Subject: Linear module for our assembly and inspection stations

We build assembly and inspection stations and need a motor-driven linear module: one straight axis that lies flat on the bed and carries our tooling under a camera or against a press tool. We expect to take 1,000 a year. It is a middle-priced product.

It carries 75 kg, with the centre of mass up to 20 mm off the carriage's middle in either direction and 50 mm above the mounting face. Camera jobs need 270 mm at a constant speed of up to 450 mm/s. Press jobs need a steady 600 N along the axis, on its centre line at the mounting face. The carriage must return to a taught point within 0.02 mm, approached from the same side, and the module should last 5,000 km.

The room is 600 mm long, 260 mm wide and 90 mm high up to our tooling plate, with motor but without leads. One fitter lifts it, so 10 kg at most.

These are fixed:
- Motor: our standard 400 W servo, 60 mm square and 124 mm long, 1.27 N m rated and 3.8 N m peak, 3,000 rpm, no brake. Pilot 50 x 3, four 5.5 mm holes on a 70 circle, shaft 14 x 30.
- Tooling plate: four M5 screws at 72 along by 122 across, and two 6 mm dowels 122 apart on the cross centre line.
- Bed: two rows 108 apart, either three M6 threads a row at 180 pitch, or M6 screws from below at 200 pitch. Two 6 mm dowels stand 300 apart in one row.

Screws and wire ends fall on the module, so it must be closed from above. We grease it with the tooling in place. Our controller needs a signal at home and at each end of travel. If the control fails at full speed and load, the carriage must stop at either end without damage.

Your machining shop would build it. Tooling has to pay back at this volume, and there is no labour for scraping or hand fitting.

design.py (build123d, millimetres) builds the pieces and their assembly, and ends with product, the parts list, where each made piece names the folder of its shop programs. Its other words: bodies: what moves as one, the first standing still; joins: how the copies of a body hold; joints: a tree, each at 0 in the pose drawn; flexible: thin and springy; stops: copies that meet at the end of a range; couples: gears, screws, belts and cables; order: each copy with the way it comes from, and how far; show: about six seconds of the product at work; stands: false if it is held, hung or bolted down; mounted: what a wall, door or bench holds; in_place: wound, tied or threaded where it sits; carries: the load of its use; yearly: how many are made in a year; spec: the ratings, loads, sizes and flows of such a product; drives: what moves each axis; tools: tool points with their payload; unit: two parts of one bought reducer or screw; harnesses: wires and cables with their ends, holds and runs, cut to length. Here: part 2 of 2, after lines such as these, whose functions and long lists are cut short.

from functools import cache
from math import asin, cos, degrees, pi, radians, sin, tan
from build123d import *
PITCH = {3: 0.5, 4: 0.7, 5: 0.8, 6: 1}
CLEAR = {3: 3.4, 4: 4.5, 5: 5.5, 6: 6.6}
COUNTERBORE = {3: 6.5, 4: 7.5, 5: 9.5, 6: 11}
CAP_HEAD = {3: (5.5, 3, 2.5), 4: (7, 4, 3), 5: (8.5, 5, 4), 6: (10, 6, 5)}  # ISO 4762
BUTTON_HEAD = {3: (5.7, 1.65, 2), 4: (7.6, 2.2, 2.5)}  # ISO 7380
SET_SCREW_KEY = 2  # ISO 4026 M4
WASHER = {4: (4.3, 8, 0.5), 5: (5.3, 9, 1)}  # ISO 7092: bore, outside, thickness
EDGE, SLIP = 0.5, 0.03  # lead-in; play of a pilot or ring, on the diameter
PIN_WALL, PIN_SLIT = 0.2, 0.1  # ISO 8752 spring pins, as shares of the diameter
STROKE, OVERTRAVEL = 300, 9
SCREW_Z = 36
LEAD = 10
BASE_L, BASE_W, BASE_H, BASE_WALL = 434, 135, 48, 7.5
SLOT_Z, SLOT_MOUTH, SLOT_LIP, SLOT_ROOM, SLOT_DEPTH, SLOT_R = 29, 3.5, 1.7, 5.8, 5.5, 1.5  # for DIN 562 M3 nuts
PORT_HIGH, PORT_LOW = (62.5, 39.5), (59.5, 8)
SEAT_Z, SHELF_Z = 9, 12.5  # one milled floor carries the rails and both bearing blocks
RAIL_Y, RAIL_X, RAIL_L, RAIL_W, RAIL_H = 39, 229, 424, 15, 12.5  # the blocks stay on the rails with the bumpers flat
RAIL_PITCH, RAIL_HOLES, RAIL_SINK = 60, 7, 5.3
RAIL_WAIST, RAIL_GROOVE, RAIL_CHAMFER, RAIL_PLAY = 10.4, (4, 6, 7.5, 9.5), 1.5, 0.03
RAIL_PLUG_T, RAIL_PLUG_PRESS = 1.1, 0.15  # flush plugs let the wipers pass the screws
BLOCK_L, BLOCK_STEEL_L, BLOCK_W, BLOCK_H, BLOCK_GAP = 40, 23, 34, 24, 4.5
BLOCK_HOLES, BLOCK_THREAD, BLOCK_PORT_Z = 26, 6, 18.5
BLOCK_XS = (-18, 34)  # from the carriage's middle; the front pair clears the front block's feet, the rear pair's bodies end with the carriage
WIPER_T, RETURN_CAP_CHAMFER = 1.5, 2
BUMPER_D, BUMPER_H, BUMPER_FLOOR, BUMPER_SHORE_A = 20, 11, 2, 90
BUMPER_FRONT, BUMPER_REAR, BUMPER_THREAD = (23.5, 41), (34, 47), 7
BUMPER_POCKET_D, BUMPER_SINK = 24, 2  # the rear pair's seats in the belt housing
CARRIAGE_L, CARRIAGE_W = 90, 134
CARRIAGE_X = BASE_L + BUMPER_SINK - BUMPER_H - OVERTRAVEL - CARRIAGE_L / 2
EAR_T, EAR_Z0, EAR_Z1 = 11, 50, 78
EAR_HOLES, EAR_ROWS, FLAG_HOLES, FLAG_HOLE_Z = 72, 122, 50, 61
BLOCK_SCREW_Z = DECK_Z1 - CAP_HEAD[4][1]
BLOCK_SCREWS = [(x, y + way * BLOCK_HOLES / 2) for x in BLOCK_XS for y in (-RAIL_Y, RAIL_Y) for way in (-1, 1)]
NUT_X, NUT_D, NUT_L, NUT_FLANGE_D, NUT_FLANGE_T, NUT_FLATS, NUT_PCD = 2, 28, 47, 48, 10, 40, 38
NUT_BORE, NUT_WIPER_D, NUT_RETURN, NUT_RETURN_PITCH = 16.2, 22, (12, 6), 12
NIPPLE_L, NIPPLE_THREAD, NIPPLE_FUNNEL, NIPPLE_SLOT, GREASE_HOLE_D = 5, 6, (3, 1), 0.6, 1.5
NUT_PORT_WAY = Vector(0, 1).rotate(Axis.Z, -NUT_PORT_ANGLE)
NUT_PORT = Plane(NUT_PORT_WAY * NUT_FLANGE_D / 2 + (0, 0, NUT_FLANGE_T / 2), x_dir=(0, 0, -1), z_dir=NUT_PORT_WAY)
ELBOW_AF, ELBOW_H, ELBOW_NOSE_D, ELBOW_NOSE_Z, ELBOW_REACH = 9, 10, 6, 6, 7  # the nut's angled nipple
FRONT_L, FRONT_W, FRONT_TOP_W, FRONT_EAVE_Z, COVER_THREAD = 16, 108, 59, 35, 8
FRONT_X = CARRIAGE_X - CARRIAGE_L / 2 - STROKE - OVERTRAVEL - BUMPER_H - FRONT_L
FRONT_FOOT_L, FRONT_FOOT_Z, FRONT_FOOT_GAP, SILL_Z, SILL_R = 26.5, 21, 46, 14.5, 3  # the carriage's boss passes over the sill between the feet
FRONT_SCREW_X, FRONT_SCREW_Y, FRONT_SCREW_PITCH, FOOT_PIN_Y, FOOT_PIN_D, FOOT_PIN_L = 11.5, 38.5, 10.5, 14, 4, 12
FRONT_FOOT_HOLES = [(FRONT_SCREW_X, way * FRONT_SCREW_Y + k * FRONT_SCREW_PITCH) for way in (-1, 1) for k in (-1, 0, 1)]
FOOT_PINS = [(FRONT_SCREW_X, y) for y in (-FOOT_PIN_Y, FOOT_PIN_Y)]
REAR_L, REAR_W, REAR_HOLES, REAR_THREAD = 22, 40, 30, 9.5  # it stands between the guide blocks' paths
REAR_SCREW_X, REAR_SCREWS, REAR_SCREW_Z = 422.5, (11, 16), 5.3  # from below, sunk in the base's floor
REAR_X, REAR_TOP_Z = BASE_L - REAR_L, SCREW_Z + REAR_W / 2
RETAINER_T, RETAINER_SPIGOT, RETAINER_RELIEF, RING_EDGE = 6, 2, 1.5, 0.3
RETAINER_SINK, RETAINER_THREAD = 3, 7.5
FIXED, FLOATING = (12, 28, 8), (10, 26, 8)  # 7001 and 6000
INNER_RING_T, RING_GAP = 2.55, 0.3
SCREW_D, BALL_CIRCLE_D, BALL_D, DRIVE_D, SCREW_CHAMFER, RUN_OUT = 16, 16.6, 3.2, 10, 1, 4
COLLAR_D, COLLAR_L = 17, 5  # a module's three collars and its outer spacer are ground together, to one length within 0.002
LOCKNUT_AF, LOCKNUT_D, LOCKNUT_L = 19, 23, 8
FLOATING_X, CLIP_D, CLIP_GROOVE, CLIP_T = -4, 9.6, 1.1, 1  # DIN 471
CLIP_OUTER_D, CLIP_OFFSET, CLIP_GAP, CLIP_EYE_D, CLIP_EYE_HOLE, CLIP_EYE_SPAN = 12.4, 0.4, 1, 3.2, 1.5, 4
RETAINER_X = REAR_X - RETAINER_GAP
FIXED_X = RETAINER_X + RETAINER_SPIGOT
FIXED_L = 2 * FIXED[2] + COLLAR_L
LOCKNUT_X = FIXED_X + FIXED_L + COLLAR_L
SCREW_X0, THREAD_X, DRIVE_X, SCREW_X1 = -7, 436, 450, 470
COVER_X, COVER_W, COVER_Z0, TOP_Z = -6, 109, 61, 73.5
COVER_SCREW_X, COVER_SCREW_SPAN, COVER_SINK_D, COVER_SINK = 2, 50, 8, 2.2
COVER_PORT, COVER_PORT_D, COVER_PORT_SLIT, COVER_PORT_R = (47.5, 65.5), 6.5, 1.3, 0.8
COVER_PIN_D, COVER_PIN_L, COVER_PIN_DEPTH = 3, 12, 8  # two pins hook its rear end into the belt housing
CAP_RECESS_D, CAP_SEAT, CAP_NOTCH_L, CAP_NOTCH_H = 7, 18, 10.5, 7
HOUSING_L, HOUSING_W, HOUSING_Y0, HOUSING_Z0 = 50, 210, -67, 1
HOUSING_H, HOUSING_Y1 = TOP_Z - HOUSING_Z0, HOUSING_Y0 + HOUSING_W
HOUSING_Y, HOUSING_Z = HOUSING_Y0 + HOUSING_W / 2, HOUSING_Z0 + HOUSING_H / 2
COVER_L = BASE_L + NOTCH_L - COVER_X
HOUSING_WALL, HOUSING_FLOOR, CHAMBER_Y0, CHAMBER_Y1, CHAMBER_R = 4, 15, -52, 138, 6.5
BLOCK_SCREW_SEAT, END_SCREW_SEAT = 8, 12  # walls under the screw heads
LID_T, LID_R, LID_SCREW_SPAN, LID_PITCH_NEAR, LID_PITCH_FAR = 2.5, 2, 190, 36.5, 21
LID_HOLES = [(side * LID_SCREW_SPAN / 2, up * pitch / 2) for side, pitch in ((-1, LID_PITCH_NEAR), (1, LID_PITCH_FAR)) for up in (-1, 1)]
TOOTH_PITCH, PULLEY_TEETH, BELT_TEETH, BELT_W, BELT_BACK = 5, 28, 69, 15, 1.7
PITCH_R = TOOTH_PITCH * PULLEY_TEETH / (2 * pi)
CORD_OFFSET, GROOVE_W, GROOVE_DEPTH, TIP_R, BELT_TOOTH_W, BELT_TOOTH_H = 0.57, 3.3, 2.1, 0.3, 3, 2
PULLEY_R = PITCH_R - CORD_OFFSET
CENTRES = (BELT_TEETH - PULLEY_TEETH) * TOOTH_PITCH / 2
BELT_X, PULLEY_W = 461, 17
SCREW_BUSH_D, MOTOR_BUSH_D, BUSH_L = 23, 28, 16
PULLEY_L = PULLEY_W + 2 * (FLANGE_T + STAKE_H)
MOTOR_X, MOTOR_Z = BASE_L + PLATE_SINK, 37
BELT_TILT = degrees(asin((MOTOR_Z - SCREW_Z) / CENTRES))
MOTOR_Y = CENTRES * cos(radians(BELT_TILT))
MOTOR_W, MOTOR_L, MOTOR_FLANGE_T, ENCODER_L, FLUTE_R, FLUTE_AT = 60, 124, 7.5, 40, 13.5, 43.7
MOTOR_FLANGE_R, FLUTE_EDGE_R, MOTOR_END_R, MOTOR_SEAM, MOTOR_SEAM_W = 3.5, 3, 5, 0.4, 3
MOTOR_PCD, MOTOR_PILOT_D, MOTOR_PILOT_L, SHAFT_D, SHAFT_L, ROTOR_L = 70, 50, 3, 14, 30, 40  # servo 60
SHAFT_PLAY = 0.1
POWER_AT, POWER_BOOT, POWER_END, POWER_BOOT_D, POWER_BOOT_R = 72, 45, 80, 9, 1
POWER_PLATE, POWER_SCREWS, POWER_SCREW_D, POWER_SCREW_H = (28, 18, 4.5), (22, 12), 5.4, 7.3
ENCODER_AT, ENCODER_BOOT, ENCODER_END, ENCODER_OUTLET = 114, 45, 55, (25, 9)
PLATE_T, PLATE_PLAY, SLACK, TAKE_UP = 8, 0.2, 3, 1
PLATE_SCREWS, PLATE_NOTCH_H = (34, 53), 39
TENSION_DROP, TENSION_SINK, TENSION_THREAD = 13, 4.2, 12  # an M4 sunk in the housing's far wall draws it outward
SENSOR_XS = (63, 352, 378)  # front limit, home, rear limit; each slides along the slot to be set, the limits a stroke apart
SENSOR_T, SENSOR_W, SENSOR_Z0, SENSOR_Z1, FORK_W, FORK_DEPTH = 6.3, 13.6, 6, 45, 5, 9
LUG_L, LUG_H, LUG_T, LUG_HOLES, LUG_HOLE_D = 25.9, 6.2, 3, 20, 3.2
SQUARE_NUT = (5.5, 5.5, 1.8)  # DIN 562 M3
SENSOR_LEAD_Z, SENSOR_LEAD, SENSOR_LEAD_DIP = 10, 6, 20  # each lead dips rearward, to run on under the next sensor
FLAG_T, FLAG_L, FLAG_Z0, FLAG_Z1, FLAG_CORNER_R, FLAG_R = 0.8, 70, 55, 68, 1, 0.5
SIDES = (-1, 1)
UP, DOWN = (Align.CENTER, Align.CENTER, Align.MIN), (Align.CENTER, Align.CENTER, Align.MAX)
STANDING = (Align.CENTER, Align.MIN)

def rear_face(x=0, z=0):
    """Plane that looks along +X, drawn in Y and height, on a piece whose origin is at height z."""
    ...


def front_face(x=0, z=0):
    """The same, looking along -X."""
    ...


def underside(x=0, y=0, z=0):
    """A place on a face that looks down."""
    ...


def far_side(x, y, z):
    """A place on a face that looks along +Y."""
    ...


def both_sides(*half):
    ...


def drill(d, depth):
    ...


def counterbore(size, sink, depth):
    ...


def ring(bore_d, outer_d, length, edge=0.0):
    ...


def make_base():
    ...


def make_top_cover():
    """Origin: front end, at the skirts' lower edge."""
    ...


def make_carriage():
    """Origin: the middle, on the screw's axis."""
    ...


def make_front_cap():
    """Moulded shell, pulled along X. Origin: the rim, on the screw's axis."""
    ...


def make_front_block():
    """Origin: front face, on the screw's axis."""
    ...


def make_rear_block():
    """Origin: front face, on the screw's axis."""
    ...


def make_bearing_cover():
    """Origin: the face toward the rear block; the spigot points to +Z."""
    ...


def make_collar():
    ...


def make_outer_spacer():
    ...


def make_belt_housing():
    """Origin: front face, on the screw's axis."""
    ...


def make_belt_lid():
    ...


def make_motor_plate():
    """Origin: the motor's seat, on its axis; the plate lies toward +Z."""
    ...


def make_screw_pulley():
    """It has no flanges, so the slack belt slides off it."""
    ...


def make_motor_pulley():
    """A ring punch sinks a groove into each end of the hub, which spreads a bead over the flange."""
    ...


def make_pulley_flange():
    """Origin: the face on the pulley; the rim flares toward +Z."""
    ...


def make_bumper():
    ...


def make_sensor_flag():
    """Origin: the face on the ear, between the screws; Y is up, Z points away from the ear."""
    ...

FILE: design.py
# Bought pieces

def rail_section(play=0.0):
    side, waist = RAIL_W / 2, RAIL_WAIST / 2
    with BuildSketch(rear_face()) as section:
        Polygon(*both_sides((side - EDGE, 0), (side, EDGE), *zip((side, waist, waist, side), RAIL_GROOVE),
                            (side, RAIL_H - RAIL_CHAMFER), (side - RAIL_CHAMFER, RAIL_H)), align=None)
        if play:
            offset(amount=play, kind=Kind.INTERSECTION)
    return section.sketch


def make_rail():
    with BuildPart() as rail:
        extrude(rail_section(), amount=RAIL_L / 2, both=True)
        with Locations((0, 0, RAIL_H)), GridLocations(RAIL_PITCH, 0, RAIL_HOLES, 1):
            counterbore(4, RAIL_SINK, RAIL_H)
    return rail.part


def make_rail_plug():
    with BuildPart() as plug:
        Cylinder((COUNTERBORE[4] + RAIL_PLUG_PRESS) / 2, RAIL_PLUG_T, align=DOWN)
        chamfer(plug.faces().sort_by(Axis.Z)[0].edges(), RING_EDGE)
    return plug.part


def make_guide_block():
    """Steel body, return caps and wipers; its M4 grease port lies in the end at +X. Origin: the rail's foot."""
    with BuildPart() as block:
        with Locations((0, 0, BLOCK_GAP)):
            Box(BLOCK_STEEL_L, BLOCK_W, BLOCK_H - BLOCK_GAP, align=UP)
        for length, step in ((BLOCK_L - 2 * WIPER_T, EDGE), (BLOCK_L, 2 * EDGE)):
            with BuildSketch(rear_face()) as end_cap:
                with Locations((0, BLOCK_GAP)):
                    Rectangle(BLOCK_W - step, BLOCK_H - BLOCK_GAP - step, align=STANDING)
                chamfer(end_cap.vertices().group_by(Axis.Y)[-1], RETURN_CAP_CHAMFER)
            extrude(amount=length / 2, both=True)
        extrude(rail_section(RAIL_PLAY), amount=BLOCK_L, both=True, mode=Mode.SUBTRACT)
        with Locations((0, 0, BLOCK_H)), GridLocations(0, BLOCK_HOLES, 1, 2):
            drill(4, BLOCK_THREAD + EDGE)
        with Locations(rear_face(BLOCK_L / 2)), Locations((0, BLOCK_PORT_Z)):
            drill(4, NIPPLE_THREAD)
        with Locations((BLOCK_L / 2 - NIPPLE_THREAD, 0, BLOCK_PORT_Z)):
            drill(GREASE_HOLE_D, BLOCK_PORT_Z - RAIL_H)
    return block.part


def make_ball_screw():
    """Rolled screw 16 x 10 along Z with machined ends: shaft seats 6000 and 7001, M12 x 1, drive end."""
    start, end = FLOATING_X + FLOATING[2], FIXED_X - COLLAR_L
    front, rear, tip, crest = FLOATING[0] / 2, FIXED[0] / 2, DRIVE_D / 2, SCREW_D / 2
    with BuildPart() as turn:
        with BuildLine():
            Helix(LEAD, LEAD, BALL_CIRCLE_D / 2)
        with BuildSketch(Plane.XZ), Locations((BALL_CIRCLE_D / 2, 0)):
            Circle(BALL_D / 2)
        sweep(is_frenet=True)
    with BuildPart() as screw:
        with BuildSketch(Plane.YZ):
            Polygon((0, SCREW_X0), (front - EDGE, SCREW_X0), (front, SCREW_X0 + EDGE),
                    (front, FLOATING_X - CLIP_GROOVE), (CLIP_D / 2, FLOATING_X - CLIP_GROOVE),
                    (CLIP_D / 2, FLOATING_X), (front, FLOATING_X), (front, start), (crest - SCREW_CHAMFER, start),
                    (crest, start + SCREW_CHAMFER), (crest, end), (rear, end), (rear, DRIVE_X - EDGE), (rear - EDGE, DRIVE_X), (tip, DRIVE_X),
                    (tip, SCREW_X1 - EDGE), (tip - EDGE, SCREW_X1), (0, SCREW_X1), align=None)
        revolve(axis=Axis.Z)
        # The ball track runs out through both shoulders
        with Locations(*[(0, 0, z) for z in range(start - RUN_OUT, round(end) + RUN_OUT, LEAD)]):
            add(turn.part, mode=Mode.SUBTRACT)
    return screw.part


def make_ball_nut():
    """Origin: the flange's seat; the body points to -Z."""
    with BuildPart() as nut:
        with BuildSketch():
            Circle(NUT_FLANGE_D / 2)
            Rectangle(NUT_FLATS, NUT_FLANGE_D, mode=Mode.INTERSECT)
            for start in (45, 225):
                with PolarLocations(NUT_PCD / 2, 3, start, 135):
                    Circle(CLEAR[5] / 2, mode=Mode.SUBTRACT)
        extrude(amount=NUT_FLANGE_T)
        Cylinder((NUT_D - SLIP) / 2, NUT_L, align=DOWN)
        chamfer(nut.faces().sort_by(Axis.Z)[0].edges(), EDGE)
        with Locations((0, 0, NUT_FLANGE_T)):
            drill(NUT_BORE, NUT_L + NUT_FLANGE_T)
        with Locations((0, 0, NUT_FLANGE_T), Location((0, 0, -NUT_L), (180, 0, 0))):  # the wipers lie sunk in both ends
            drill(NUT_WIPER_D, EDGE)
        for k in (-1, 0, 1):  # ball returns, one for each circuit
            with BuildSketch(Plane.YZ.rotated((0, 0, 120 * k)).offset(NUT_D / 2)), Locations((0, k * NUT_RETURN_PITCH - NUT_L / 2)):
                SlotOverall(*NUT_RETURN, rotation=45)
            extrude(amount=-3 * EDGE, mode=Mode.SUBTRACT)
        with Locations(NUT_PORT):  # grease port in the flange's rim
            drill(6, NIPPLE_THREAD)
            drill(GREASE_HOLE_D, NUT_FLANGE_D / 2)
    return nut.part


def make_inner_ring(size):
    return ring(size[0], size[0] + 2 * INNER_RING_T, size[2])


def make_outer_ring(size):
    return ring(size[0] + 2 * (INNER_RING_T + RING_GAP), size[1], size[2], RING_EDGE)


def make_locknut():
    with BuildPart() as nut:
        with BuildSketch():
            Rectangle(LOCKNUT_AF, LOCKNUT_AF)
            Circle(LOCKNUT_D / 2, mode=Mode.INTERSECT)
            Circle(FIXED[0] / 2, mode=Mode.SUBTRACT)
        extrude(amount=LOCKNUT_L)
        with BuildSketch(Plane.XZ.offset(-LOCKNUT_AF / 2)), Locations((0, LOCKNUT_L / 2)):  # socket of its M4 set screw
            RegularPolygon(SET_SCREW_KEY / 2, 6, major_radius=False)
        extrude(amount=SET_SCREW_KEY, mode=Mode.SUBTRACT)
    return nut.part


def make_circlip():
    with BuildPart() as clip:
        with BuildSketch():
            with Locations((0, -CLIP_OFFSET)):
                Circle(CLIP_OUTER_D / 2)
            with Locations((0, CLIP_OUTER_D / 2)), GridLocations(CLIP_EYE_SPAN, 0, 2, 1):
                Circle(CLIP_EYE_D / 2)
                Circle(CLIP_EYE_HOLE / 2, mode=Mode.SUBTRACT)
            Circle(CLIP_D / 2, mode=Mode.SUBTRACT)
            Rectangle(CLIP_GAP, CLIP_D, align=STANDING, mode=Mode.SUBTRACT)
        extrude(amount=CLIP_T)
    return clip.part


def make_locking_bush(bore_d, outer_d):
    head_d, head_h, key = CAP_HEAD[3]
    with BuildPart() as bush:
        add(ring(bore_d, outer_d, BUSH_L, RING_EDGE))
        with BuildSketch(Plane.XY.offset(BUSH_L)), PolarLocations((bore_d + outer_d) / 4, 4):
            Circle(head_d / 2)
            RegularPolygon(key / 2, 6, major_radius=False, mode=Mode.SUBTRACT)
        extrude(amount=head_h)
    return bush.part


def make_belt():
    """Origin: the screw pulley's middle; the motor pulley lies along X."""
    with BuildLine() as pitch_line:
        Line((0, PITCH_R), (CENTRES, PITCH_R))
        CenterArc((CENTRES, 0), PITCH_R, 90, -180)
        Line((CENTRES, -PITCH_R), (0, -PITCH_R))
        CenterArc((0, 0), PITCH_R, 270, -180)
    path, tooth_r = pitch_line.wire(), BELT_TOOTH_W / 2
    inward = CORD_OFFSET + BELT_TOOTH_H - tooth_r
    teeth = [path @ (k / BELT_TEETH) + (path % (k / BELT_TEETH)).rotate(Axis.Z, -90) * inward for k in range(BELT_TEETH)]
    with BuildPart() as belt:
        with BuildSketch():
            with Locations((CENTRES / 2, 0)):
                SlotCenterToCenter(CENTRES, 2 * (PULLEY_R + BELT_BACK))
                SlotCenterToCenter(CENTRES, 2 * PULLEY_R, mode=Mode.SUBTRACT)
            with Locations(*teeth):
                Circle(tooth_r)
        extrude(amount=BELT_W / 2, both=True)
    return belt.part


def make_motor_case():
    """Origin: the flange's seat; the shaft points to +Z, the leads leave toward +X."""
    with BuildPart() as case:
        with BuildSketch():
            Rectangle(MOTOR_W, MOTOR_W)
            with PolarLocations(FLUTE_AT, 4, 45):
                Circle(FLUTE_R, mode=Mode.SUBTRACT)
        extrude(amount=-MOTOR_L)
        fillet(case.faces().sort_by(Axis.Z)[0].edges(), MOTOR_END_R)
        fillet(case.edges().filter_by(Axis.Z), FLUTE_EDGE_R)
        body = case.faces().sort_by(Axis.Z)[-1]
        with BuildSketch(Plane.XY.offset(ENCODER_L - MOTOR_L)):  # seam of the encoder's cover
            Rectangle(MOTOR_W + 1, MOTOR_W + 1)
            offset(body, amount=-MOTOR_SEAM, mode=Mode.SUBTRACT)
        extrude(amount=MOTOR_SEAM_W, mode=Mode.SUBTRACT)
        with BuildSketch():
            RectangleRounded(MOTOR_W, MOTOR_W, MOTOR_FLANGE_R)
        extrude(amount=-MOTOR_FLANGE_T)
        with PolarLocations(MOTOR_PCD / 2, 4, 45):
            drill(CLEAR[5], MOTOR_FLANGE_T)
        Cylinder((MOTOR_PILOT_D - SLIP) / 2, MOTOR_PILOT_L, align=UP)
        with Locations((0, 0, MOTOR_PILOT_L)):
            drill(SHAFT_D + SHAFT_PLAY, MOTOR_PILOT_L + ROTOR_L)
        with Locations(Plane((MOTOR_W / 2, 0, -POWER_AT), (0, 1, 0), (1, 0, 0))):
            Box(*POWER_PLATE, align=UP)
            Cylinder(POWER_BOOT_D / 2, POWER_BOOT - MOTOR_W / 2, align=UP)
            fillet(case.faces().sort_by(Axis.X)[-1].edges(), POWER_BOOT_R)
            with GridLocations(*POWER_SCREWS, 2, 2):
                Cylinder(POWER_SCREW_D / 2, POWER_SCREW_H, align=UP)
        with Locations(Plane((MOTOR_W / 2, 0, -ENCODER_AT), (0, 1, 0), (1, 0, 0))):
            Box(*ENCODER_OUTLET, ENCODER_BOOT - MOTOR_W / 2, align=UP)
    return case.part


def make_motor_shaft():
    with BuildPart() as shaft:
        with Locations((0, 0, SHAFT_L)):
            Cylinder(SHAFT_D / 2, SHAFT_L + ROTOR_L, align=DOWN)
        chamfer(shaft.faces().sort_by(Axis.Z)[-1].edges(), EDGE)
    return shaft.part


def make_sensor():
    """Fork sensor with its plug. Origin: its back, between the screws; Y is up, Z points away from the base."""
    with BuildPart() as sensor:
        with BuildSketch(Plane.YZ), Locations((SENSOR_Z1 - SLOT_Z, SENSOR_W / 2)):
            Rectangle(SENSOR_Z1 - SENSOR_Z0, SENSOR_W, align=(Align.MAX, Align.CENTER))
            Rectangle(FORK_DEPTH, FORK_W, align=(Align.MAX, Align.CENTER), mode=Mode.SUBTRACT)
        extrude(amount=SENSOR_T / 2, both=True)
        Box(LUG_L, LUG_H, LUG_T, align=UP)
        with Locations((0, 0, LUG_T)), GridLocations(LUG_HOLES, 0, 2, 1):
            drill(LUG_HOLE_D, LUG_T)
    return sensor.part


def make_square_nut():
    with BuildPart() as nut:
        Box(*SQUARE_NUT, align=DOWN)
        drill(3, SQUARE_NUT[2])
    return nut.part


def make_washer(size):
    return ring(*WASHER[size])


def make_grease_nipple():
    """Headless M4 with a funnel for the gun's pointed nozzle; its ball and spring stay inside. Origin: its face."""
    funnel_d, funnel_depth = NIPPLE_FUNNEL
    with BuildPart() as nipple:
        Cylinder(4 / 2, NIPPLE_L, align=DOWN)
        chamfer(nipple.faces().sort_by(Axis.Z)[0].edges(), EDGE)
        Cone(GREASE_HOLE_D / 2, funnel_d / 2, funnel_depth, align=DOWN, mode=Mode.SUBTRACT)
        Box(NIPPLE_L, NIPPLE_SLOT, NIPPLE_SLOT, align=DOWN, mode=Mode.SUBTRACT)
    return nipple.part


def make_nut_nipple():
    """Taper thread M6, square body, and a nose with the same funnel toward +X. Origin: under the body."""
    funnel_d, funnel_depth = NIPPLE_FUNNEL
    with BuildPart() as nipple:
        Box(ELBOW_AF, ELBOW_AF, ELBOW_H, align=UP)
        chamfer(nipple.edges(), EDGE)
        Cylinder(6 / 2, NIPPLE_L, align=DOWN)
        chamfer(nipple.faces().sort_by(Axis.Z)[0].edges(), EDGE)
        with Locations(rear_face(ELBOW_REACH)), Locations((0, ELBOW_NOSE_Z)):
            Cylinder(ELBOW_NOSE_D / 2, ELBOW_REACH, align=DOWN)
            Cone(GREASE_HOLE_D / 2, funnel_d / 2, funnel_depth, align=DOWN, mode=Mode.SUBTRACT)
    return nipple.part


def make_spring_pin(d, length):
    with BuildPart() as pin:
        Cylinder(d / 2, length, align=UP)
        chamfer(pin.edges().filter_by(GeomType.CIRCLE), RING_EDGE)
        with BuildSketch():
            Circle(d / 2 - PIN_WALL * d)
            Rectangle(PIN_SLIT * d, d, align=STANDING)
        extrude(amount=length, mode=Mode.SUBTRACT)
    return pin.part


def make_screw(size, length, button=False):
    head_d, head_h, key = (BUTTON_HEAD if button else CAP_HEAD)[size]
    with BuildPart() as screw:
        with BuildSketch(Plane.XZ):
            with BuildLine():
                rim = (head_d / 2, 0.15 * head_h if button else 0.9 * head_h)
                top = (0.62 * key if button else 0.45 * head_d, head_h)
                Polyline(top, (0, head_h), (0, -length), (0.38 * size, -length), (size / 2, 0.12 * size - length), (size / 2, 0), (head_d / 2, 0), rim)
                RadiusArc(top, rim, 0.55 * head_d) if button else Line(top, rim)
            make_face()
        revolve(axis=Axis.Z)
        with BuildSketch(Plane.XY.offset(head_h)):
            RegularPolygon(key / 2, 6, major_radius=False)
        extrude(amount=-0.55 * head_h, mode=Mode.SUBTRACT)
    return screw.part


# Places

def rearward(x, y=0, z=SCREW_Z):
    """A piece's Z along +X, its X along +Y."""
    return Pos(x, y, z) * rear_face().location


def forward(x, y=0, z=SCREW_Z):
    return Pos(x, y, z) * front_face().location


def outward(x, y, z):
    """On the sensors' side: a piece's Z along -Y, its Y up."""
    return Location((x, y, z), (90, 0, 0))


def grid(along, across, a=0, b=0):
    """Four points about (a, b)."""
    return [(a + i * along / 2, b + j * across / 2) for i in SIDES for j in SIDES]


def square(pitch, a=0, b=SCREW_Z):
    return grid(pitch, pitch, a, b)


NUT_AT = rearward(CARRIAGE_X + NUT_X)
SCREW_PULLEY_AT = rearward(BELT_X) * Rot(0, 0, BELT_TILT)
MOTOR_PULLEY_AT = SCREW_PULLEY_AT * Pos(CENTRES, 0) * Rot(0, 0, 180 / PULLEY_TEETH)
MOTOR_HOLES = square(MOTOR_PCD * sin(radians(45)), MOTOR_Y, MOTOR_Z)
PLATE_HOLES = grid(*PLATE_SCREWS, MOTOR_Y, MOTOR_Z)
NUT_HOLES = square(NUT_PCD * sin(radians(45)))
RAIL_SCREW_XS = [RAIL_X + (k - RAIL_HOLES // 2) * RAIL_PITCH for k in range(RAIL_HOLES)]
REAR_FOOT_HOLES = grid(*REAR_SCREWS, REAR_SCREW_X)
BLOCKS_AT = [Location((CARRIAGE_X + x, way * RAIL_Y, SEAT_Z), (0, 0, turn)) for x, turn in zip(BLOCK_XS, (180, 0)) for way in SIDES]
LUG_XS = [x + way * LUG_HOLES / 2 for x in SENSOR_XS for way in SIDES]
SPACER_X = FIXED_X + FIXED[2]
FIXED_XS = (FIXED_X, SPACER_X + COLLAR_L)
BUMPERS_AT = [*(rearward(FRONT_X + FRONT_L, y, z) for y, z in both_sides(BUMPER_FRONT)),
              *(forward(BASE_L + BUMPER_SINK, y, z) for y, z in both_sides(BUMPER_REAR))]

if __name__ == "__main__":
    rail, guide_block, collar, flange = make_rail(), make_guide_block(), make_collar(), make_pulley_flange()
    bumper, sensor, square_nut, rail_plug = make_bumper(), make_sensor(), make_square_nut(), make_rail_plug()
    fixed_inner, fixed_outer, nipple = make_inner_ring(FIXED), make_outer_ring(FIXED), make_grease_nipple()
    screw, washer, spring_pin = cache(make_screw), cache(make_washer), cache(make_spring_pin)
    assembly = Compound(children=[
        Location() * make_base(),  # Base-1
        *[Pos(RAIL_X, way * RAIL_Y, SEAT_Z) * rail for way in SIDES],  # Rail
        *[Pos(x, way * RAIL_Y, SEAT_Z + RAIL_H - RAIL_SINK) * screw(4, 14) for way in SIDES for x in RAIL_SCREW_XS],  # Rail screw
        *[Pos(x, way * RAIL_Y, SEAT_Z + RAIL_H) * rail_plug for way in SIDES for x in RAIL_SCREW_XS],  # Rail plug
        *[place * guide_block for place in BLOCKS_AT],  # Guide block
        Pos(CARRIAGE_X, 0, SCREW_Z) * make_carriage(),  # Carriage-1
        *[Pos(CARRIAGE_X + x, y, BLOCK_SCREW_Z) * screw(4, 25) for x, y in BLOCK_SCREWS],  # Carriage screw
        *[place * rearward(BLOCK_L / 2, 0, BLOCK_PORT_Z) * nipple for place in BLOCKS_AT],  # Grease nipple
        rearward(0) * make_ball_screw(),  # Ball screw-1
        NUT_AT * make_ball_nut(),  # Ball nut-1
        NUT_AT * NUT_PORT.location * make_nut_nipple(),  # Nut nipple-1
        *[rearward(CARRIAGE_X + NUT_X + NUT_FLANGE_T, y, z) * screw(5, 20) for y, z in NUT_HOLES],  # Flange screw
        Pos(FRONT_X, 0, SCREW_Z) * make_front_block(),  # Front block-1
        rearward(FLOATING_X) * make_inner_ring(FLOATING),  # Floating bearing inner-1
        rearward(FLOATING_X) * make_outer_ring(FLOATING),  # Floating bearing outer-1
        forward(FLOATING_X) * make_circlip(),  # Circlip-1
        Pos(REAR_X, 0, SCREW_Z) * make_rear_block(),  # Rear block-1
        *[rearward(x) * fixed_inner for x in FIXED_XS],  # Fixed bearing inner
        *[rearward(x) * fixed_outer for x in FIXED_XS],  # Fixed bearing outer
        *[rearward(x) * collar for x in (FIXED_X - COLLAR_L, FIXED_X + FIXED_L, SPACER_X)],  # Collar
        rearward(SPACER_X) * make_outer_spacer(),  # Outer spacer-1
        rearward(LOCKNUT_X) * make_locknut(),  # Locknut-1
        rearward(RETAINER_X) * make_bearing_cover(),  # Bearing cover-1
        *[forward(RETAINER_X - RETAINER_T + RETAINER_SINK, y, z) * screw(3, 10) for y, z in square(REAR_HOLES)],  # Bearing cover screw
        *[underside(x, y, REAR_SCREW_Z) * screw(5, 12) for x, y in REAR_FOOT_HOLES],  # Foot screw
        *[Pos(x, y, FRONT_FOOT_Z) * screw(6, 20) for x, y in FRONT_FOOT_HOLES],  # Front foot screw
        *[Pos(x, y, SILL_Z - FOOT_PIN_L) * spring_pin(FOOT_PIN_D, FOOT_PIN_L) for x, y in FOOT_PINS],  # Foot pin
        *[place * bumper for place in BUMPERS_AT],  # Bumper
        *[place * Pos(0, 0, BUMPER_FLOOR) * screw(3, 8, True) for place in BUMPERS_AT],  # Bumper screw
        Pos(BASE_L, 0, SCREW_Z) * make_belt_housing(),  # Belt housing-1
        *[rearward(BASE_L + BLOCK_SCREW_SEAT, y, z) * screw(5, 16) for y, z in square(REAR_HOLES)],  # Housing screw
        *[rearward(BASE_L + END_SCREW_SEAT, y, z) * screw(4, 20) for y, z in both_sides(PORT_LOW)],  # Lower end screw

        *[rearward(BASE_L + END_SCREW_SEAT, y, z) * screw(3, 20) for y, z in both_sides(PORT_HIGH)],  # Upper end screw
        rearward(MOTOR_X, MOTOR_Y, MOTOR_Z) * make_motor_case(),  # Motor case-1
        rearward(MOTOR_X, MOTOR_Y, MOTOR_Z) * make_motor_shaft(),  # Motor shaft-1
        rearward(MOTOR_X, MOTOR_Y, MOTOR_Z) * make_motor_plate(),  # Motor plate-1
        *[forward(MOTOR_X - MOTOR_FLANGE_T, y, z) * washer(5) for y, z in MOTOR_HOLES],  # Motor washer
        *[forward(MOTOR_X - MOTOR_FLANGE_T - WASHER[5][2], y, z) * screw(5, 16) for y, z in MOTOR_HOLES],  # Motor screw
        *[rearward(BASE_L + HOUSING_FLOOR, y, z) * washer(4) for y, z in PLATE_HOLES],  # Plate washer
        *[rearward(BASE_L + HOUSING_FLOOR + WASHER[4][2], y, z) * screw(4, 12, True) for y, z in PLATE_HOLES],  # Plate screw
        far_side(MOTOR_X + PLATE_T / 2, HOUSING_Y1 - TENSION_SINK, MOTOR_Z - TENSION_DROP) * screw(4, 12),  # Tension screw-1
        SCREW_PULLEY_AT * make_screw_pulley(),  # Screw pulley-1
        MOTOR_PULLEY_AT * make_motor_pulley(),  # Motor pulley-1
        *[MOTOR_PULLEY_AT * Rot(flip, 0, 0) * Pos(0, 0, PULLEY_W / 2) * flange for flip in (180, 0)],  # Pulley flange
        SCREW_PULLEY_AT * Pos(0, 0, -PULLEY_L / 2) * make_locking_bush(DRIVE_D, SCREW_BUSH_D),  # Screw bush-1
        MOTOR_PULLEY_AT * Pos(0, 0, -PULLEY_L / 2) * make_locking_bush(SHAFT_D, MOTOR_BUSH_D),  # Motor bush-1
        SCREW_PULLEY_AT * make_belt(),  # Belt-1
        rearward(BASE_L + HOUSING_L, HOUSING_Y, HOUSING_Z) * make_belt_lid(),  # Belt lid-1
        *[rearward(BASE_L + HOUSING_L + LID_T, HOUSING_Y + y, HOUSING_Z + z) * screw(4, 10, True) for y, z in LID_HOLES],  # Lid screw
        Pos(COVER_X, 0, COVER_Z0) * make_top_cover(),  # Top cover-1
        *[Pos(COVER_SCREW_X, way * COVER_SCREW_SPAN / 2, TOP_Z - COVER_SINK) * screw(4, 8, True) for way in SIDES],  # Cover screw
        *[rearward(COVER_X + COVER_L - COVER_PIN_DEPTH, y, z) * spring_pin(COVER_PIN_D, COVER_PIN_L) for y, z in both_sides(COVER_PORT)],  # Cover pin
        Pos(0, 0, SCREW_Z) * make_front_cap(),  # Front cap-1
        *[forward(-CAP_SEAT, y, z) * screw(3, 25, True) for y, z in both_sides(PORT_HIGH, PORT_LOW)],  # Cap screw
        outward(CARRIAGE_X, -CARRIAGE_W / 2, FLAG_HOLE_Z) * make_sensor_flag(),  # Sensor flag-1
        *[outward(CARRIAGE_X + way * FLAG_HOLES / 2, -CARRIAGE_W / 2 - FLAG_T, FLAG_HOLE_Z) * screw(5, 8) for way in SIDES],  # Flag screw
        *[outward(x, -BASE_W / 2, SLOT_Z) * sensor for x in SENSOR_XS],  # Sensor
        *[outward(x, SLOT_LIP - BASE_W / 2, SLOT_Z) * square_nut for x in LUG_XS],  # Slot nut
        *[outward(x, -BASE_W / 2 - LUG_T, SLOT_Z) * screw(3, 8, True) for x in LUG_XS],  # Sensor screw
    ])


def copies(name, last, first=1):
    return [f"{name}-{k}" for k in range(first, last + 1)]


def made(name, material, finish, **more):
    return {name: {"folder": name.lower().replace(" ", "_"), "material": material, "finish": finish, **more}}


def thread(d, start, end, male=False, pitch=None):
    return {"male": male, "d": d, "pitch": pitch or PITCH[d], "from": list(start), "to": list(end)}


def put(names, way, travel):
    return {"put": [names] if isinstance(names, str) else names, "from": way, "travel": travel}


def lead(name, unit, at, out, length, kind, d, cores):
    """A unit's own lead, on its way to the user's cabinet."""
    end = [a + length * o for a, o in zip(at, out)]  # the lead runs on to a plug or the cabinet's terminals; here it ends open
    return {"name": name,
            "ends": {"unit": {"on": unit, "by": "lead", "at": at, "out": out}, "cabinet": {"by": "open", "at": end, "out": [-o for o in out]}},
            "runs": [["unit", length, "cabinet"]],
            "cables": [{"kind": kind, "d": d, "from": "unit", "to": "cabinet",
                        "cores": [[net, str(pin), str(pin), colour, amps] for pin, (net, colour, amps) in enumerate(cores, 1)]}]}


FRONT, REAR, ABOVE, BELOW, NEAR, FAR = [-1, 0, 0], [1, 0, 0], [0, 0, 1], [0, 0, -1], [0, -1, 0], [0, 1, 0]
ANODISED, BLACK, BRIGHT = "#deddd8 anodised aluminium", "blackened steel", "stainless steel"
MOTOR = "AC servo motor 60 frame 220 V 400 W 1.27 N m 3000 rpm with encoder"
BALL_SCREW = "rolled ball screw 1610 C7 with DIN 69051 flange nut, ends machined"
THRUST_BEARING = "angular contact ball bearing 7001 12x28x8, 30 deg, sealed, of a matched DB pair with 150 N preload"
MOTOR_RPM, PEAK_TORQUE, THRUST, PEAK_THRUST = 3000, 3.8, 694, 2080
PAYLOAD = 88  # an estimate, for a module that lies flat: the motor has no brake, and the screw runs back under load
PAYLOAD_WEIGHT = round(PAYLOAD * 9.81)
BUMPER_HIT = 7500  # the full payload coasting into a pair of bumpers at full speed
TOOL_HEIGHT, OVERHANG = 30, 55  # rated thrust this far above the ears, or the payload this far off their middle, meets the pitch limit
SENSOR_LEAD_WAY = [cos(radians(SENSOR_LEAD_DIP)), 0, -sin(radians(SENSOR_LEAD_DIP))]
TOOL_POINT = [CARRIAGE_X, 0, EAR_Z1]

product = {
    "name": "Linear module 135 x 300 with belt-coupled servo motor",
    "yearly": 1000,
    "pieces": {
        **made("Base", "aluminium 6063-T6", ANODISED),
        **made("Top cover", "aluminium 6063-T6", ANODISED),
        **made("Carriage", "aluminium 6063-T6", "#cbcbc5 anodised aluminium"),
        **made("Front cap", "ABS", "#7d7d75 plastic"),
        **made("Front block", "aluminium 6061-T6", ANODISED),
        **made("Rear block", "aluminium 6061-T6", ANODISED),
        **made("Bearing cover", "steel C45", BLACK),
        **made("Collar", "steel C45", "steel"),
        **made("Outer spacer", "steel C45", "steel"),
        **made("Belt housing", "aluminium 6061-T6", ANODISED),
        **made("Belt lid", "aluminium 5052-H32", ANODISED),
        **made("Motor plate", "aluminium 6061-T6", ANODISED),
        **made("Screw pulley", "aluminium 6061-T6", ANODISED),
        **made("Motor pulley", "aluminium 6061-T6", ANODISED, set=True),
        **made("Pulley flange", "aluminium 5052-H32", ANODISED),
        **made("Bumper", "rubber PU", "black rubber"),
        **made("Sensor flag", "steel DC01", "#c4c4c0 zinc steel"),
        "Rail": {"bought": "profile guide rail 15 x 12.5 x 424", "material": "steel", "finish": "steel", "grams": 526},
        "Rail plug": {"bought": "rail hole plug C4", "material": "acetal (POM)", "finish": "green plastic", "grams": 0.07},
        "Guide block": {"bought": "linear guide ball block 15, low square short type", "material": "steel", "finish": "steel", "grams": 90,
                        "threads": [*(thread(4, (0, y, BLOCK_H), (0, y, BLOCK_H - BLOCK_THREAD)) for y in (-BLOCK_HOLES / 2, BLOCK_HOLES / 2)),
                                    thread(4, (BLOCK_L / 2, 0, BLOCK_PORT_Z), (BLOCK_L / 2 - NIPPLE_THREAD, 0, BLOCK_PORT_Z))]},
        "Ball screw": {"bought": BALL_SCREW, "material": "steel", "finish": "steel", "grams": 630,
                       "threads": [thread(FIXED[0], (0, 0, DRIVE_X), (0, 0, THREAD_X), male=True, pitch=1)]},
        "Ball nut": {"bought": BALL_SCREW, "material": "steel", "finish": "steel", "grams": 240,
                     "threads": [thread(6, NUT_PORT.origin, NUT_PORT.origin - NUT_PORT_WAY * NIPPLE_THREAD)]},
        "Grease nipple": {"bought": "flush grease nipple M4, funnel type", "material": "brass", "finish": "brass", "grams": 0.4,
                          "threads": [thread(4, (0, 0, 0), (0, 0, -NIPPLE_L), male=True)]},
        "Nut nipple": {"bought": "angled grease nipple M6, 90 deg, funnel type", "material": "brass", "finish": "brass", "grams": 7,
                       "threads": [thread(6, (0, 0, 0), (0, 0, -NIPPLE_L), male=True)]},
        "Foot pin": {"bought": "spring pin ISO 8752 4 x 12", "material": "spring steel", "finish": BLACK, "grams": 0.75},
        "Cover pin": {"bought": "spring pin ISO 8752 3 x 12", "material": "spring steel", "finish": BLACK, "grams": 0.4},
        "Floating bearing inner": {"bought": "BEARING 6000"},
        "Floating bearing outer": {"bought": "BEARING 6000"},
        "Fixed bearing inner": {"bought": THRUST_BEARING, "material": "steel", "finish": "steel", "grams": 7},
        "Fixed bearing outer": {"bought": THRUST_BEARING, "material": "steel", "finish": "steel", "grams": 15},
        "Circlip": {"bought": "circlip DIN 471 10 x 1", "material": "spring steel", "finish": BLACK, "grams": 0.4, "flexible": True},
        "Locknut": {"bought": "bearing locknut M12x1, 19 square, locked by its own brass pad", "material": "steel", "finish": BLACK, "grams": 14,
                    "threads": [thread(FIXED[0], (0, 0, 0), (0, 0, LOCKNUT_L), pitch=1)]},
        "Motor case": {"bought": MOTOR, "material": "aluminium", "finish": "black paint", "grams": 1270},
        "Motor shaft": {"bought": MOTOR, "material": "steel", "finish": "steel", "grams": 85},
        "Screw bush": {"bought": "keyless locking bush 10 x 23 x 16, shaft clamp", "material": "steel", "finish": "steel", "grams": 42},
        "Motor bush": {"bought": "keyless locking bush 14 x 28 x 16, shaft clamp", "material": "steel", "finish": "steel", "grams": 58},
        "Belt": {"bought": "timing belt HTD 345-5M-15", "material": "rubber CR", "finish": "black rubber", "grams": 20},
        "Sensor": {"bought": "slotted photo sensor 5 mm, 5-24 V NPN 100 mA, with plug and lead", "material": "PBT", "finish": "#4c4c44 plastic", "grams": 6},
        "Slot nut": {"bought": "square nut DIN 562 M3", "material": "steel", "finish": "zinc steel", "grams": 0.3,
                     "threads": [thread(3, (0, 0, 0), (0, 0, -SQUARE_NUT[2]))]},
        "Motor washer": {"bought": "washer ISO 7092 M5", "material": "steel", "finish": BLACK, "grams": 0.3},
        "Plate washer": {"bought": "washer ISO 7092 M4", "material": "steel", "finish": "zinc steel", "grams": 0.2},
        "Rail screw": {"bought": "ISO4762 M4x14", "finish": BLACK},
        "Carriage screw": {"bought": "ISO4762 M4x25", "finish": BLACK},
        "Flange screw": {"bought": "ISO4762 M5x20", "finish": BLACK},
        "Bearing cover screw": {"bought": "ISO4762 M3x10", "finish": BLACK},
        "Foot screw": {"bought": "ISO4762 M5x12", "finish": BLACK},
        "Front foot screw": {"bought": "ISO4762 M6x20", "finish": BLACK},
        "Bumper screw": {"bought": "ISO7380 M3x8", "finish": BLACK},
        "Housing screw": {"bought": "ISO4762 M5x16", "finish": BLACK},
        "Lower end screw": {"bought": "ISO4762 M4x20", "finish": BLACK},
        "Upper end screw": {"bought": "ISO4762 M3x20", "finish": BLACK},
        "Motor screw": {"bought": "ISO4762 M5x16", "finish": BLACK},
        "Plate screw": {"bought": "ISO7380 M4x12", "finish": BLACK},
        "Tension screw": {"bought": "ISO4762 M4x12", "finish": BRIGHT},
        "Lid screw": {"bought": "ISO7380 M4x10", "finish": BRIGHT},
        "Cover screw": {"bought": "ISO7380 M4x8", "finish": BRIGHT},
        "Cap screw": {"bought": "ISO7380 M3x25", "finish": BRIGHT},
        "Flag screw": {"bought": "ISO4762 M5x8", "finish": BRIGHT},
        "Sensor screw": {"bought": "ISO7380 M3x8", "finish": BLACK},
    },
    "bodies": {
        "frame": ["Base-1"],
        "carriage": ["Carriage-1", *copies("Guide block", 4), *copies("Carriage screw", 8), "Ball nut-1", *copies("Flange screw", 4),
                     *copies("Grease nipple", 4), "Nut nipple-1", "Sensor flag-1", *copies("Flag screw", 2)],
        "screw": ["Ball screw-1", "Floating bearing inner-1", "Circlip-1", *copies("Fixed bearing inner", 2), *copies("Collar", 3),
                  "Locknut-1", "Screw bush-1", "Screw pulley-1"],
        "rotor": ["Motor shaft-1", "Motor bush-1", "Motor pulley-1", *copies("Pulley flange", 2)],
    },
    "joins": [
        *[[name, f"Rail-{1 + k // RAIL_HOLES}", "press"] for k, name in enumerate(copies("Rail plug", 2 * RAIL_HOLES))],
        ["Screw bush-1", "Ball screw-1", "clamp"], ["Screw bush-1", "Screw pulley-1", "clamp"],
        ["Motor bush-1", "Motor shaft-1", "clamp"], ["Motor bush-1", "Motor pulley-1", "clamp"],
        *[["Motor pulley-1", name, "stake"] for name in copies("Pulley flange", 2)],
        *[[name, piece, "press"] for name in copies("Foot pin", 2) for piece in ("Front block-1", "Base-1")],
        *[[name, "Top cover-1", "press"] for name in copies("Cover pin", 2)],
    ],
    "joints": [
        {"name": "x axis", "type": "slide", "on": "frame", "moves": "carriage", "at": [CARRIAGE_X, 0, SCREW_Z], "axis": REAR,
         "range": [-STROKE - OVERTRAVEL, OVERTRAVEL]},
        {"name": "screw", "type": "hinge", "on": "frame", "moves": "screw", "at": [FIXED_X, 0, SCREW_Z], "axis": REAR},
        {"name": "motor", "type": "hinge", "on": "frame", "moves": "rotor", "at": [MOTOR_X, MOTOR_Y, MOTOR_Z], "axis": REAR},
    ],
    # The drive brakes the carriage within the stroke; the bumpers stop it if that fails
    "stops": [{"joint": "x axis", "at": -STROKE - OVERTRAVEL, "between": ["Carriage-1", "Bumper-1"]},
              {"joint": "x axis", "at": OVERTRAVEL, "between": ["Carriage-1", "Bumper-3"]}],
    "couples": [{"follows": "screw", "drive": "x axis", "ratio": -360 / LEAD, "between": ["Ball screw-1", "Ball nut-1"], "unit": True},
                {"follows": "motor", "drive": "screw", "between": ["Motor pulley-1", "Screw pulley-1"], "belt": "Belt-1"}],
    "drives": [{"joint": "x axis", "by": ["Motor case-1", "Motor shaft-1"], "rated": THRUST, "peak": PEAK_THRUST,
                "speed": MOTOR_RPM / 60 * LEAD, "brake": False}],
    "tools": [{"on": "Carriage-1", "at": TOOL_POINT, "payload_kg": PAYLOAD}],
    "carries": [{"on": ["Carriage-1"], "newtons": PAYLOAD_WEIGHT}],
    "stands": False,
    "mounted": ["Base-1"],
    # Supplies, all from the user's cabinet, which stands apart:
    #   servo drive, 3 x 220 V, 2.6 A (7.8 A peak) -> motor windings and earth, by the power lead
    #   servo drive, 5 V, 0.15 A -> encoder, whose data return to the drive, by the encoder lead
    #   controller, 24 V, 35 mA each -> front limit, home and rear limit sensors, each with an NPN input, by their own leads
    # Fuses, overload trip and emergency stop lie in that cabinet, guards on the host machine; the base is earthed by its bare mounting threads
    "harnesses": [
        lead("Motor power", "Motor case-1", [MOTOR_X - POWER_AT, MOTOR_Y + POWER_BOOT, MOTOR_Z], [0, 1, 0], POWER_END - POWER_BOOT, "4x0.75 cable", 6.2,
             [("U", "red", 2.6), ("V", "white", 2.6), ("W", "black", 2.6), ("PE", "green-yellow", 0)]),
        # The encoder's lead has its boot's diameter; the cable beyond is thinner
        lead("Encoder", "Motor case-1", [MOTOR_X - ENCODER_AT, MOTOR_Y + ENCODER_BOOT, MOTOR_Z], [0, 1, 0], ENCODER_END - ENCODER_BOOT, "6x0.25 screened cable", 8.5,
             [("+5V", "red", 0.15), ("GND", "black", 0.15), ("SD+", "blue", 0.02), ("SD-", "violet", 0.02), ("BAT+", "orange", 0.01), ("BAT-", "brown", 0.01)]),
        *[lead(f"{job} sensor", name, [x + SENSOR_T / 2, -(BASE_W + SENSOR_W) / 2, SENSOR_LEAD_Z], SENSOR_LEAD_WAY, SENSOR_LEAD, "4x0.14 cable", 3.9,
               [("+24V", "brown", 0.035), ("L", "pink", 0.001), (job.upper(), "black", 0.1), ("0V", "blue", 0.135)])
          for job, name, x in zip(("Front limit", "Home", "Rear limit"), copies("Sensor", 3), SENSOR_XS)],
    ],
    # Screws and nipples take medium threadlocker, but for the cap's (0.2 N m, on ABS), the cover's, the lid's, the sensors'
    # and the tension screw; the bumpers' screws only nip the rubber
    "order": [
        {"put": ["Base-1"]},
        put(copies("Rail", 2), ABOVE, 50), put(copies("Rail screw", 2 * RAIL_HOLES), ABOVE, 50), put(copies("Rail plug", 2 * RAIL_HOLES), ABOVE, 50),
        put(copies("Guide block", 2), REAR, 115), put(copies("Guide block", 4, 3), REAR, 70),
        put(copies("Grease nipple", 2), FRONT, 10), put(copies("Grease nipple", 4, 3), REAR, 10),
        # The wide faces of both outer rings lie against the spacer
        {"group": "fixed end", "steps": [
            {"put": ["Rear block-1"]},
            put(["Fixed bearing inner-2", "Fixed bearing outer-2"], FRONT, 30), put("Outer spacer-1", FRONT, 30), put("Collar-3", FRONT, 30),
            put(["Fixed bearing inner-1", "Fixed bearing outer-1"], FRONT, 30),
            put("Bearing cover-1", FRONT, 15), put(copies("Bearing cover screw", 4), FRONT, 20)]},
        {"group": "screw unit", "steps": [
            {"put": ["Ball screw-1", "Ball nut-1"]},
            put("Carriage-1", FRONT, 440), put(copies("Flange screw", 4), REAR, 60), put("Nut nipple-1", [0, NUT_PORT_WAY.X, NUT_PORT_WAY.Y], 30),
            put("Collar-1", REAR, 75), put("@fixed end", REAR, 80), put("Collar-2", REAR, 50), put("Locknut-1", REAR, 40),
            put(["Floating bearing inner-1", "Floating bearing outer-1"], FRONT, 20), put("Circlip-1", FRONT, 10), put("Front block-1", FRONT, 30)]},
        # The front block is pinned and tightened first. With the carriage run up to it, the flange screws, which went in snug, are tightened
        # through the tunnel's open rear end
        put("@screw unit", ABOVE, 70), put(copies("Carriage screw", 8), ABOVE, 50),
        put(copies("Foot pin", 2), ABOVE, 70), put(copies("Front foot screw", 6), ABOVE, 75),
        put(copies("Bumper", 2), REAR, 15), put(copies("Bumper screw", 2), REAR, 20),
        {"group": "housing", "steps": [
            {"put": ["Belt housing-1"]}, put(copies("Bumper", 4, 3), FRONT, 15), put(copies("Bumper screw", 4, 3), FRONT, 20)]},
        # The housing's face is the rear block's shoulder. It is tightened to the block while that is still free on the floor, and then drawn
        # against the base's end, so the two lie flush; the floating bearing follows. End and foot screws go in snug, and the carriage is run
        # to the rear to centre the block. Then the end screws are tightened, and the foot screws last
        put("@housing", REAR, 60), put(copies("Housing screw", 4), REAR, 65),
        put([*copies("Lower end screw", 2), *copies("Upper end screw", 2)], REAR, 65), put(copies("Foot screw", 4), BELOW, 25),
        {"group": "motor unit", "steps": [
            {"put": ["Motor case-1", "Motor shaft-1"]}, put("Motor plate-1", REAR, 40),
            put(copies("Motor washer", 4), FRONT, 125), put(copies("Motor screw", 4), FRONT, 145)]},
        put("@motor unit", FRONT, 40), put(copies("Plate washer", 4), REAR, 40), put(copies("Plate screw", 4), REAR, 55),
        {"group": "screw pulley", "steps": [{"put": ["Screw pulley-1"]}, put("Screw bush-1", REAR, 25)]},
        {"group": "motor pulley", "steps": [
            {"put": ["Motor pulley-1"]}, put("Pulley flange-1", FRONT, 10), put("Pulley flange-2", REAR, 10), put("Motor bush-1", REAR, 25)]},
        put("@screw pulley", REAR, 40), put("@motor pulley", REAR, 40),
        # With the motor slid in, the endless belt is looped over its pulley and slid onto the plain one; the tension screw then draws
        # the motor out to 90 N a span (190 Hz, plucked), and the plate's screws are tightened
        {"put": ["Belt-1"], "in_place": "wound"}, put("Tension screw-1", FAR, 25),
        *[put(name, FRONT, x + 10) for name, x in reversed(list(zip(copies("Slot nut", 6), LUG_XS)))],
        *[put(name, NEAR, 20) for name in copies("Sensor", 3)], put(copies("Sensor screw", 6), NEAR, 25),
        put("Sensor flag-1", ABOVE, 45), put(copies("Flag screw", 2), NEAR, 20),
        {"group": "cover", "steps": [{"put": ["Top cover-1"]}, put(copies("Cover pin", 2), REAR, 15)]},
        {"put": ["@cover"], "path": [[-5, 0, 0], [0, 0, 30]]}, put(copies("Cover screw", 2), ABOVE, 20),
        put("Front cap-1", FRONT, 30), put(copies("Cap screw", 4), FRONT, 45),
        put("Belt lid-1", REAR, 20), put(copies("Lid screw", 4), REAR, 20),
    ],
    "show": [{"move": {"x axis": -STROKE}, "seconds": 2}, {"move": {"x axis": -STROKE * 2 / 3}, "seconds": 1},
             {"move": {"x axis": -STROKE / 3}, "seconds": 1}, {"move": {"x axis": -STROKE * 2 / 3}, "seconds": 0.8}, {"move": {"x axis": 0}, "seconds": 1.5}],
    "spec": {
        "size": [518, 229, 78],
        "grams": 7700,
        "volts": 220, "watts": 400,
        "work": [{"drive": "x axis", "by": "motor", "out": "x axis", "travel": STROKE, "newtons": THRUST, "rated": THRUST}],
        "loads": [*({"on": "Carriage-1", "newtons": PEAK_THRUST, "way": way, "at": TOOL_POINT} for way in (FRONT, REAR)),
                  {"on": "Carriage-1", "newtons": THRUST, "way": FRONT, "at": [CARRIAGE_X, 0, EAR_Z1 + TOOL_HEIGHT]},
                  {"on": "Carriage-1", "newtons": PAYLOAD_WEIGHT, "way": BELOW, "at": [CARRIAGE_X - OVERHANG, 0, EAR_Z1]},
                  {"on": "Front block-1", "newtons": BUMPER_HIT, "way": FRONT, "at": [FRONT_X + FRONT_L, 0, BUMPER_FRONT[1]]},
                  {"on": "Belt housing-1", "newtons": BUMPER_HIT, "way": REAR, "at": [BASE_L, 0, BUMPER_REAR[1]]},
                  {"joint": "motor", "newton_metres": PEAK_TORQUE}, {"joint": "screw", "newton_metres": PEAK_TORQUE}],
        "mates": [["Carriage-1", "M5"], ["Base-1", "M6"], ["Motor plate-1", "servo 60 input", [MOTOR_X, MOTOR_Y, MOTOR_Z], FRONT],
                  ["Carriage-1", "nut housing 16", [CARRIAGE_X + NUT_X, 0, SCREW_Z], REAR], ["Base-1", "rail bed 15", [RAIL_X, RAIL_Y, SEAT_Z], ABOVE],
                  ["Rear block-1", "housing seat 7001"], ["Front block-1", "housing seat 6000"]],
    },
}
